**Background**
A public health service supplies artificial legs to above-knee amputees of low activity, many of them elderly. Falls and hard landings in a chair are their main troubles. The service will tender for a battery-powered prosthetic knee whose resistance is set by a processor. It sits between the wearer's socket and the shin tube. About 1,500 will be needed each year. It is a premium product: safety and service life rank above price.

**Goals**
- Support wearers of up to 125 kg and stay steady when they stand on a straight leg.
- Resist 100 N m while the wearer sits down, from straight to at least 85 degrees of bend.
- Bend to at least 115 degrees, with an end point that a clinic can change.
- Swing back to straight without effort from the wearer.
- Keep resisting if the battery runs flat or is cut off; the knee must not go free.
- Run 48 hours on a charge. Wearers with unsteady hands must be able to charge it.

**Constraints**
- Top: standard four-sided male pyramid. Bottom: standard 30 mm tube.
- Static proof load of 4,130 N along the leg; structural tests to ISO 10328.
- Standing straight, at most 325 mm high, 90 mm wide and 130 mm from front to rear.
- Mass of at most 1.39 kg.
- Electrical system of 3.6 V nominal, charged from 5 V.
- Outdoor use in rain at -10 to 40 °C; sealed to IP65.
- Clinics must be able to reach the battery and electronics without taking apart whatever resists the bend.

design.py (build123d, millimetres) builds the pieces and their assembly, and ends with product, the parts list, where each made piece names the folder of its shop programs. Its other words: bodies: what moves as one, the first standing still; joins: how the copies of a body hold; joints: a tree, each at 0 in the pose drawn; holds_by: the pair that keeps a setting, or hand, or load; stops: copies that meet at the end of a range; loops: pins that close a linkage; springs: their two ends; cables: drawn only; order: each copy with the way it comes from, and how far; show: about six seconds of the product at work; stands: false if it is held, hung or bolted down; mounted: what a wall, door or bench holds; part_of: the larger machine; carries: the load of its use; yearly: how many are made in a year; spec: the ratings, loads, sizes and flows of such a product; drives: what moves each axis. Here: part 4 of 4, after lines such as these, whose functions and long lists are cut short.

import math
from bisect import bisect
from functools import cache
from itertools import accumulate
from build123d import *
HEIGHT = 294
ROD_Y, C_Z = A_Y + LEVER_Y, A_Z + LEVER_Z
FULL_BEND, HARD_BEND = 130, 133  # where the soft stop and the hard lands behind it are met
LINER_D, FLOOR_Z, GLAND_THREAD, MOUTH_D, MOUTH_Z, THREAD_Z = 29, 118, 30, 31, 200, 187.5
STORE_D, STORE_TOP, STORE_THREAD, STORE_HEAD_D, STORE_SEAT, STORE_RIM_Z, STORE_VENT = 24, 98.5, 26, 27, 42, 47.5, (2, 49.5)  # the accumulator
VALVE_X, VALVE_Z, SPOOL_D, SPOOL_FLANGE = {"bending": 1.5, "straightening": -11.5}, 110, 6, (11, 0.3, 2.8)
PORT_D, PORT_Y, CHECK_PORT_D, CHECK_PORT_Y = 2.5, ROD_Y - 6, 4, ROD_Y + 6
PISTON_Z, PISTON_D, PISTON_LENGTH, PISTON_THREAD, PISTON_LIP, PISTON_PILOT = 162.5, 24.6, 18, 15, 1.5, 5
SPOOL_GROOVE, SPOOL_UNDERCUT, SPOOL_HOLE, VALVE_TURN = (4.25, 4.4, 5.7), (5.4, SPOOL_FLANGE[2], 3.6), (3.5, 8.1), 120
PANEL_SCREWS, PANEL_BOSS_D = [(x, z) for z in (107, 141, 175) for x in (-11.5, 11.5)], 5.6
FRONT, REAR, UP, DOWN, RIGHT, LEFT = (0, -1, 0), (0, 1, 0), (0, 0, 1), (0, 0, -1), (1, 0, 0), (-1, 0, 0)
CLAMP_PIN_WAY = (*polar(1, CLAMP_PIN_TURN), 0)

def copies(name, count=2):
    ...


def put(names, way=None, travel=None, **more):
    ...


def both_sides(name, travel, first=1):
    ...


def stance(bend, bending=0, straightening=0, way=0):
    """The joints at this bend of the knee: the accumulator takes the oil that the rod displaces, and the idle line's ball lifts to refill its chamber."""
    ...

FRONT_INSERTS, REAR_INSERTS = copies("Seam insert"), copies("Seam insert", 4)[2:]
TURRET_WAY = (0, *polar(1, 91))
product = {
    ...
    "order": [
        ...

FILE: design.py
        {"group": "gland", "steps": [put("Gland-1"), put("Rod bush-1", UP, 22), put("Rod seal-1", DOWN, 12), put("Wiper-1", UP, 8), put("Gland O-ring-1", DOWN, 25)]},
        {"group": "piston", "steps": [put("Piston-1"), put("Piston seal-1", UP, 12), put("Guide band-1", in_place="opened")]},
        {"group": "rod", "steps": [put("Piston rod-1"), put("Eye bearing-1", RIGHT, 20), *both_sides("Eye thrust ring", 6),
                                   put("@gland", DOWN, 55), put("Extension bumper-1", DOWN, 22), put("@piston", DOWN, 22)]},
        # The oil goes in under vacuum, with the knee straight and the accumulator's piston held at its reserve by a gauge through the socket; the oil is no piece
        put("@rod", UP, 100), put("Fill plug-1", RIGHT, 10),
        {"group": "cap", "steps": [put("Accumulator cap-1"), put("Cap O-ring-1", DOWN, 5)]}, put("Accumulator spring-1", DOWN, 90), put("@cap", DOWN, 55),
        {"group": "cradle", "steps": [put("Battery cradle-1"), put("Sensor socket-1", TURRET_WAY, 8), put("Socket nut-1", [-v for v in TURRET_WAY], 5), put("Sounder-1", UP, 10), put("Reserve capacitor-1", LEFT, 10)]},
        put("Battery pad-1", FRONT, 30), put("Battery-1", FRONT, 30), put("@cradle", FRONT, 40), put(copies("Cradle screw", 4), FRONT, 35),
        put(copies("Board spacer", 4), REAR, 8), put("Main board-1", REAR, 10), put(copies("Board screw", 4), REAR, 10), put("Vibration motor-1", LEFT, 10),
        put("Cover bracket-1", FRONT, 15), put(copies("Bracket screw"), FRONT, 20),
        {"group": "cover", "steps": [put("Lower cover-1"), put("Neck O-ring-1", UP, 10), put(REAR_INSERTS, UP, 8), put("Housing gasket-1", UP, 8)]},
        put("@cover", DOWN, 105),
        *[{"group": f"thrust {k}", "steps": [put(f"Thrust sleeve-{k}"), put(f"Pivot O-ring-{k}", way, 6)]} for k, way in ((1, LEFT), (2, RIGHT))],
        put("@thrust 1", LEFT, 10), put("@thrust 2", RIGHT, 10),
        {"group": "housing", "steps": [put("Housing-1"), put("Vent-1", UP, 8), put("Grommet-1", UP, 8), put(copies("Panel insert", len(PANEL_SCREWS)), REAR, 8), put(FRONT_INSERTS, DOWN, 10)]},
        put("@housing", UP, 190), put(copies("Cover screw"), DOWN, 55), put(copies("Lug screw"), UP, 12), put(copies("Screw plug"), DOWN, 25), put("Housing O-ring-1", UP, 80), put("Housing nut-1", UP, 80),
        {"group": "panel", "steps": [put("Rear cover-1"), put("Charge port-1", FRONT, 10), put("Port cover-1", REAR, 8), put("Button pad-1", FRONT, 14)]},
        put("@panel", REAR, 15), put(copies("Panel screw", len(PANEL_SCREWS)), REAR, 10),
        {"group": "head", "steps": [put("Knee head-1"), *both_sides("Knee bearing", 15), *both_sides("Head thrust ring", 6), put("Ring magnet-1", RIGHT, 8),
                                    put("Pyramid pin-1", UP, 10), put("Pyramid-1", UP, 12), put("Pyramid bolt-1", DOWN, 35)]},
        put("@head", UP, 45), put("Rod pin-1", RIGHT, 42), put("Pin screw-1", UP, 25),
        {"group": "pad", "steps": [put("Pad core-1"), put("Knee pad-1", FRONT, 20)]},
        {"group": "sensor", "steps": [put("Sensor case-1"), put("Sensor board-1", FRONT, 18), put("Sensor potting-1", in_place="poured")]},
        {"group": "frame", "steps": [put("Shin frame-1"), put("Upper insert-1", RIGHT, 12), put("Upper insert-2", LEFT, 12), *both_sides("Frame bush", 12),
                                     put("Stop block-1", REAR, 55), put(copies("Stop screw"), FRONT, 25), put("Bending stop-1", REAR, 45),
                                     put("@pad", FRONT, 25), put("Extension stop-1", REAR, 55), put(copies("Pad screw"), REAR, 55), put("@sensor", REAR, 55), put(copies("Sensor screw"), REAR, 55)]},
        put("@frame", FRONT, 90), *both_sides("Stub shaft", 30), put("Knee shaft-1", RIGHT, 70), *both_sides("Boss cap", 14), *both_sides("Boss cap", 14, 3),
        put("Sensor plug-1", path=[[11 * v for v in TURRET_WAY], [14, 0, 0], [0, 70, 0]]), put("Tube clamp-1", DOWN, 20), put("Clamp pin-1", CLAMP_PIN_WAY, 8), put("Clamp bolt-1", RIGHT, 25),
    ],
    "show": [
        {"move": stance(0, 79), "seconds": 0.4}, {"move": stance(10, 79, way=1), "seconds": 0.4}, {"move": stance(0, 35, way=-1), "seconds": 0.4},  # heel strike, cushioned by the bending valve
        {"move": stance(30, 26, way=1), "seconds": 0.25}, {"move": stance(65, 35), "seconds": 0.35}, {"move": stance(30, 71, 26, -1), "seconds": 0.3}, {"move": stance(0, 79, 62), "seconds": 0.4},  # swing
        {"move": stance(0, 71), "seconds": 0.2}, {"move": stance(45, 71, way=1), "seconds": 0.6}, {"move": stance(90, 82, way=1), "seconds": 0.6},  # braked sitting
        {"move": stance(FULL_BEND, 35), "seconds": 0.7}, {"move": stance(60, VALVE_TURN, way=-1), "seconds": 0.8},  # kneeling, then rising with the bending valve shut as a ratchet
        {"move": stance(0, VALVE_TURN), "seconds": 0.8},
    ],
    "carries": [{"on": ["Pyramid-1"], "newtons": 4130}],
    "stands": False,
    "mounted": ["Cylinder body-1"],
    "part_of": "prosthetic leg",
    "spec": {"size": [80, None, HEIGHT], "grams": 1390, "volts": 3.6, "ip": 65, "run_hours": 48,
             "loads": [{"in": "Cylinder sleeve-1", "bar": 160}, {"joint": "knee", "newton_metres": 100}],  # 160 bar hold 100 N m and more up to 95 degrees
             "flows": [{"of": "oil", "bar": 160, "in": at, "out": [7, 0, STORE_TOP - 2.5], "open": {f"{line} valve": 0}, "shut": {f"{line} valve": VALVE_TURN}, "bore": 1.5}
                       for line, at in (("bending", [9.5, ROD_Y, PISTON_Z - 20]), ("straightening", [VALVE_X["straightening"], PORT_Y, FLOOR_Z - 2]))]},
}
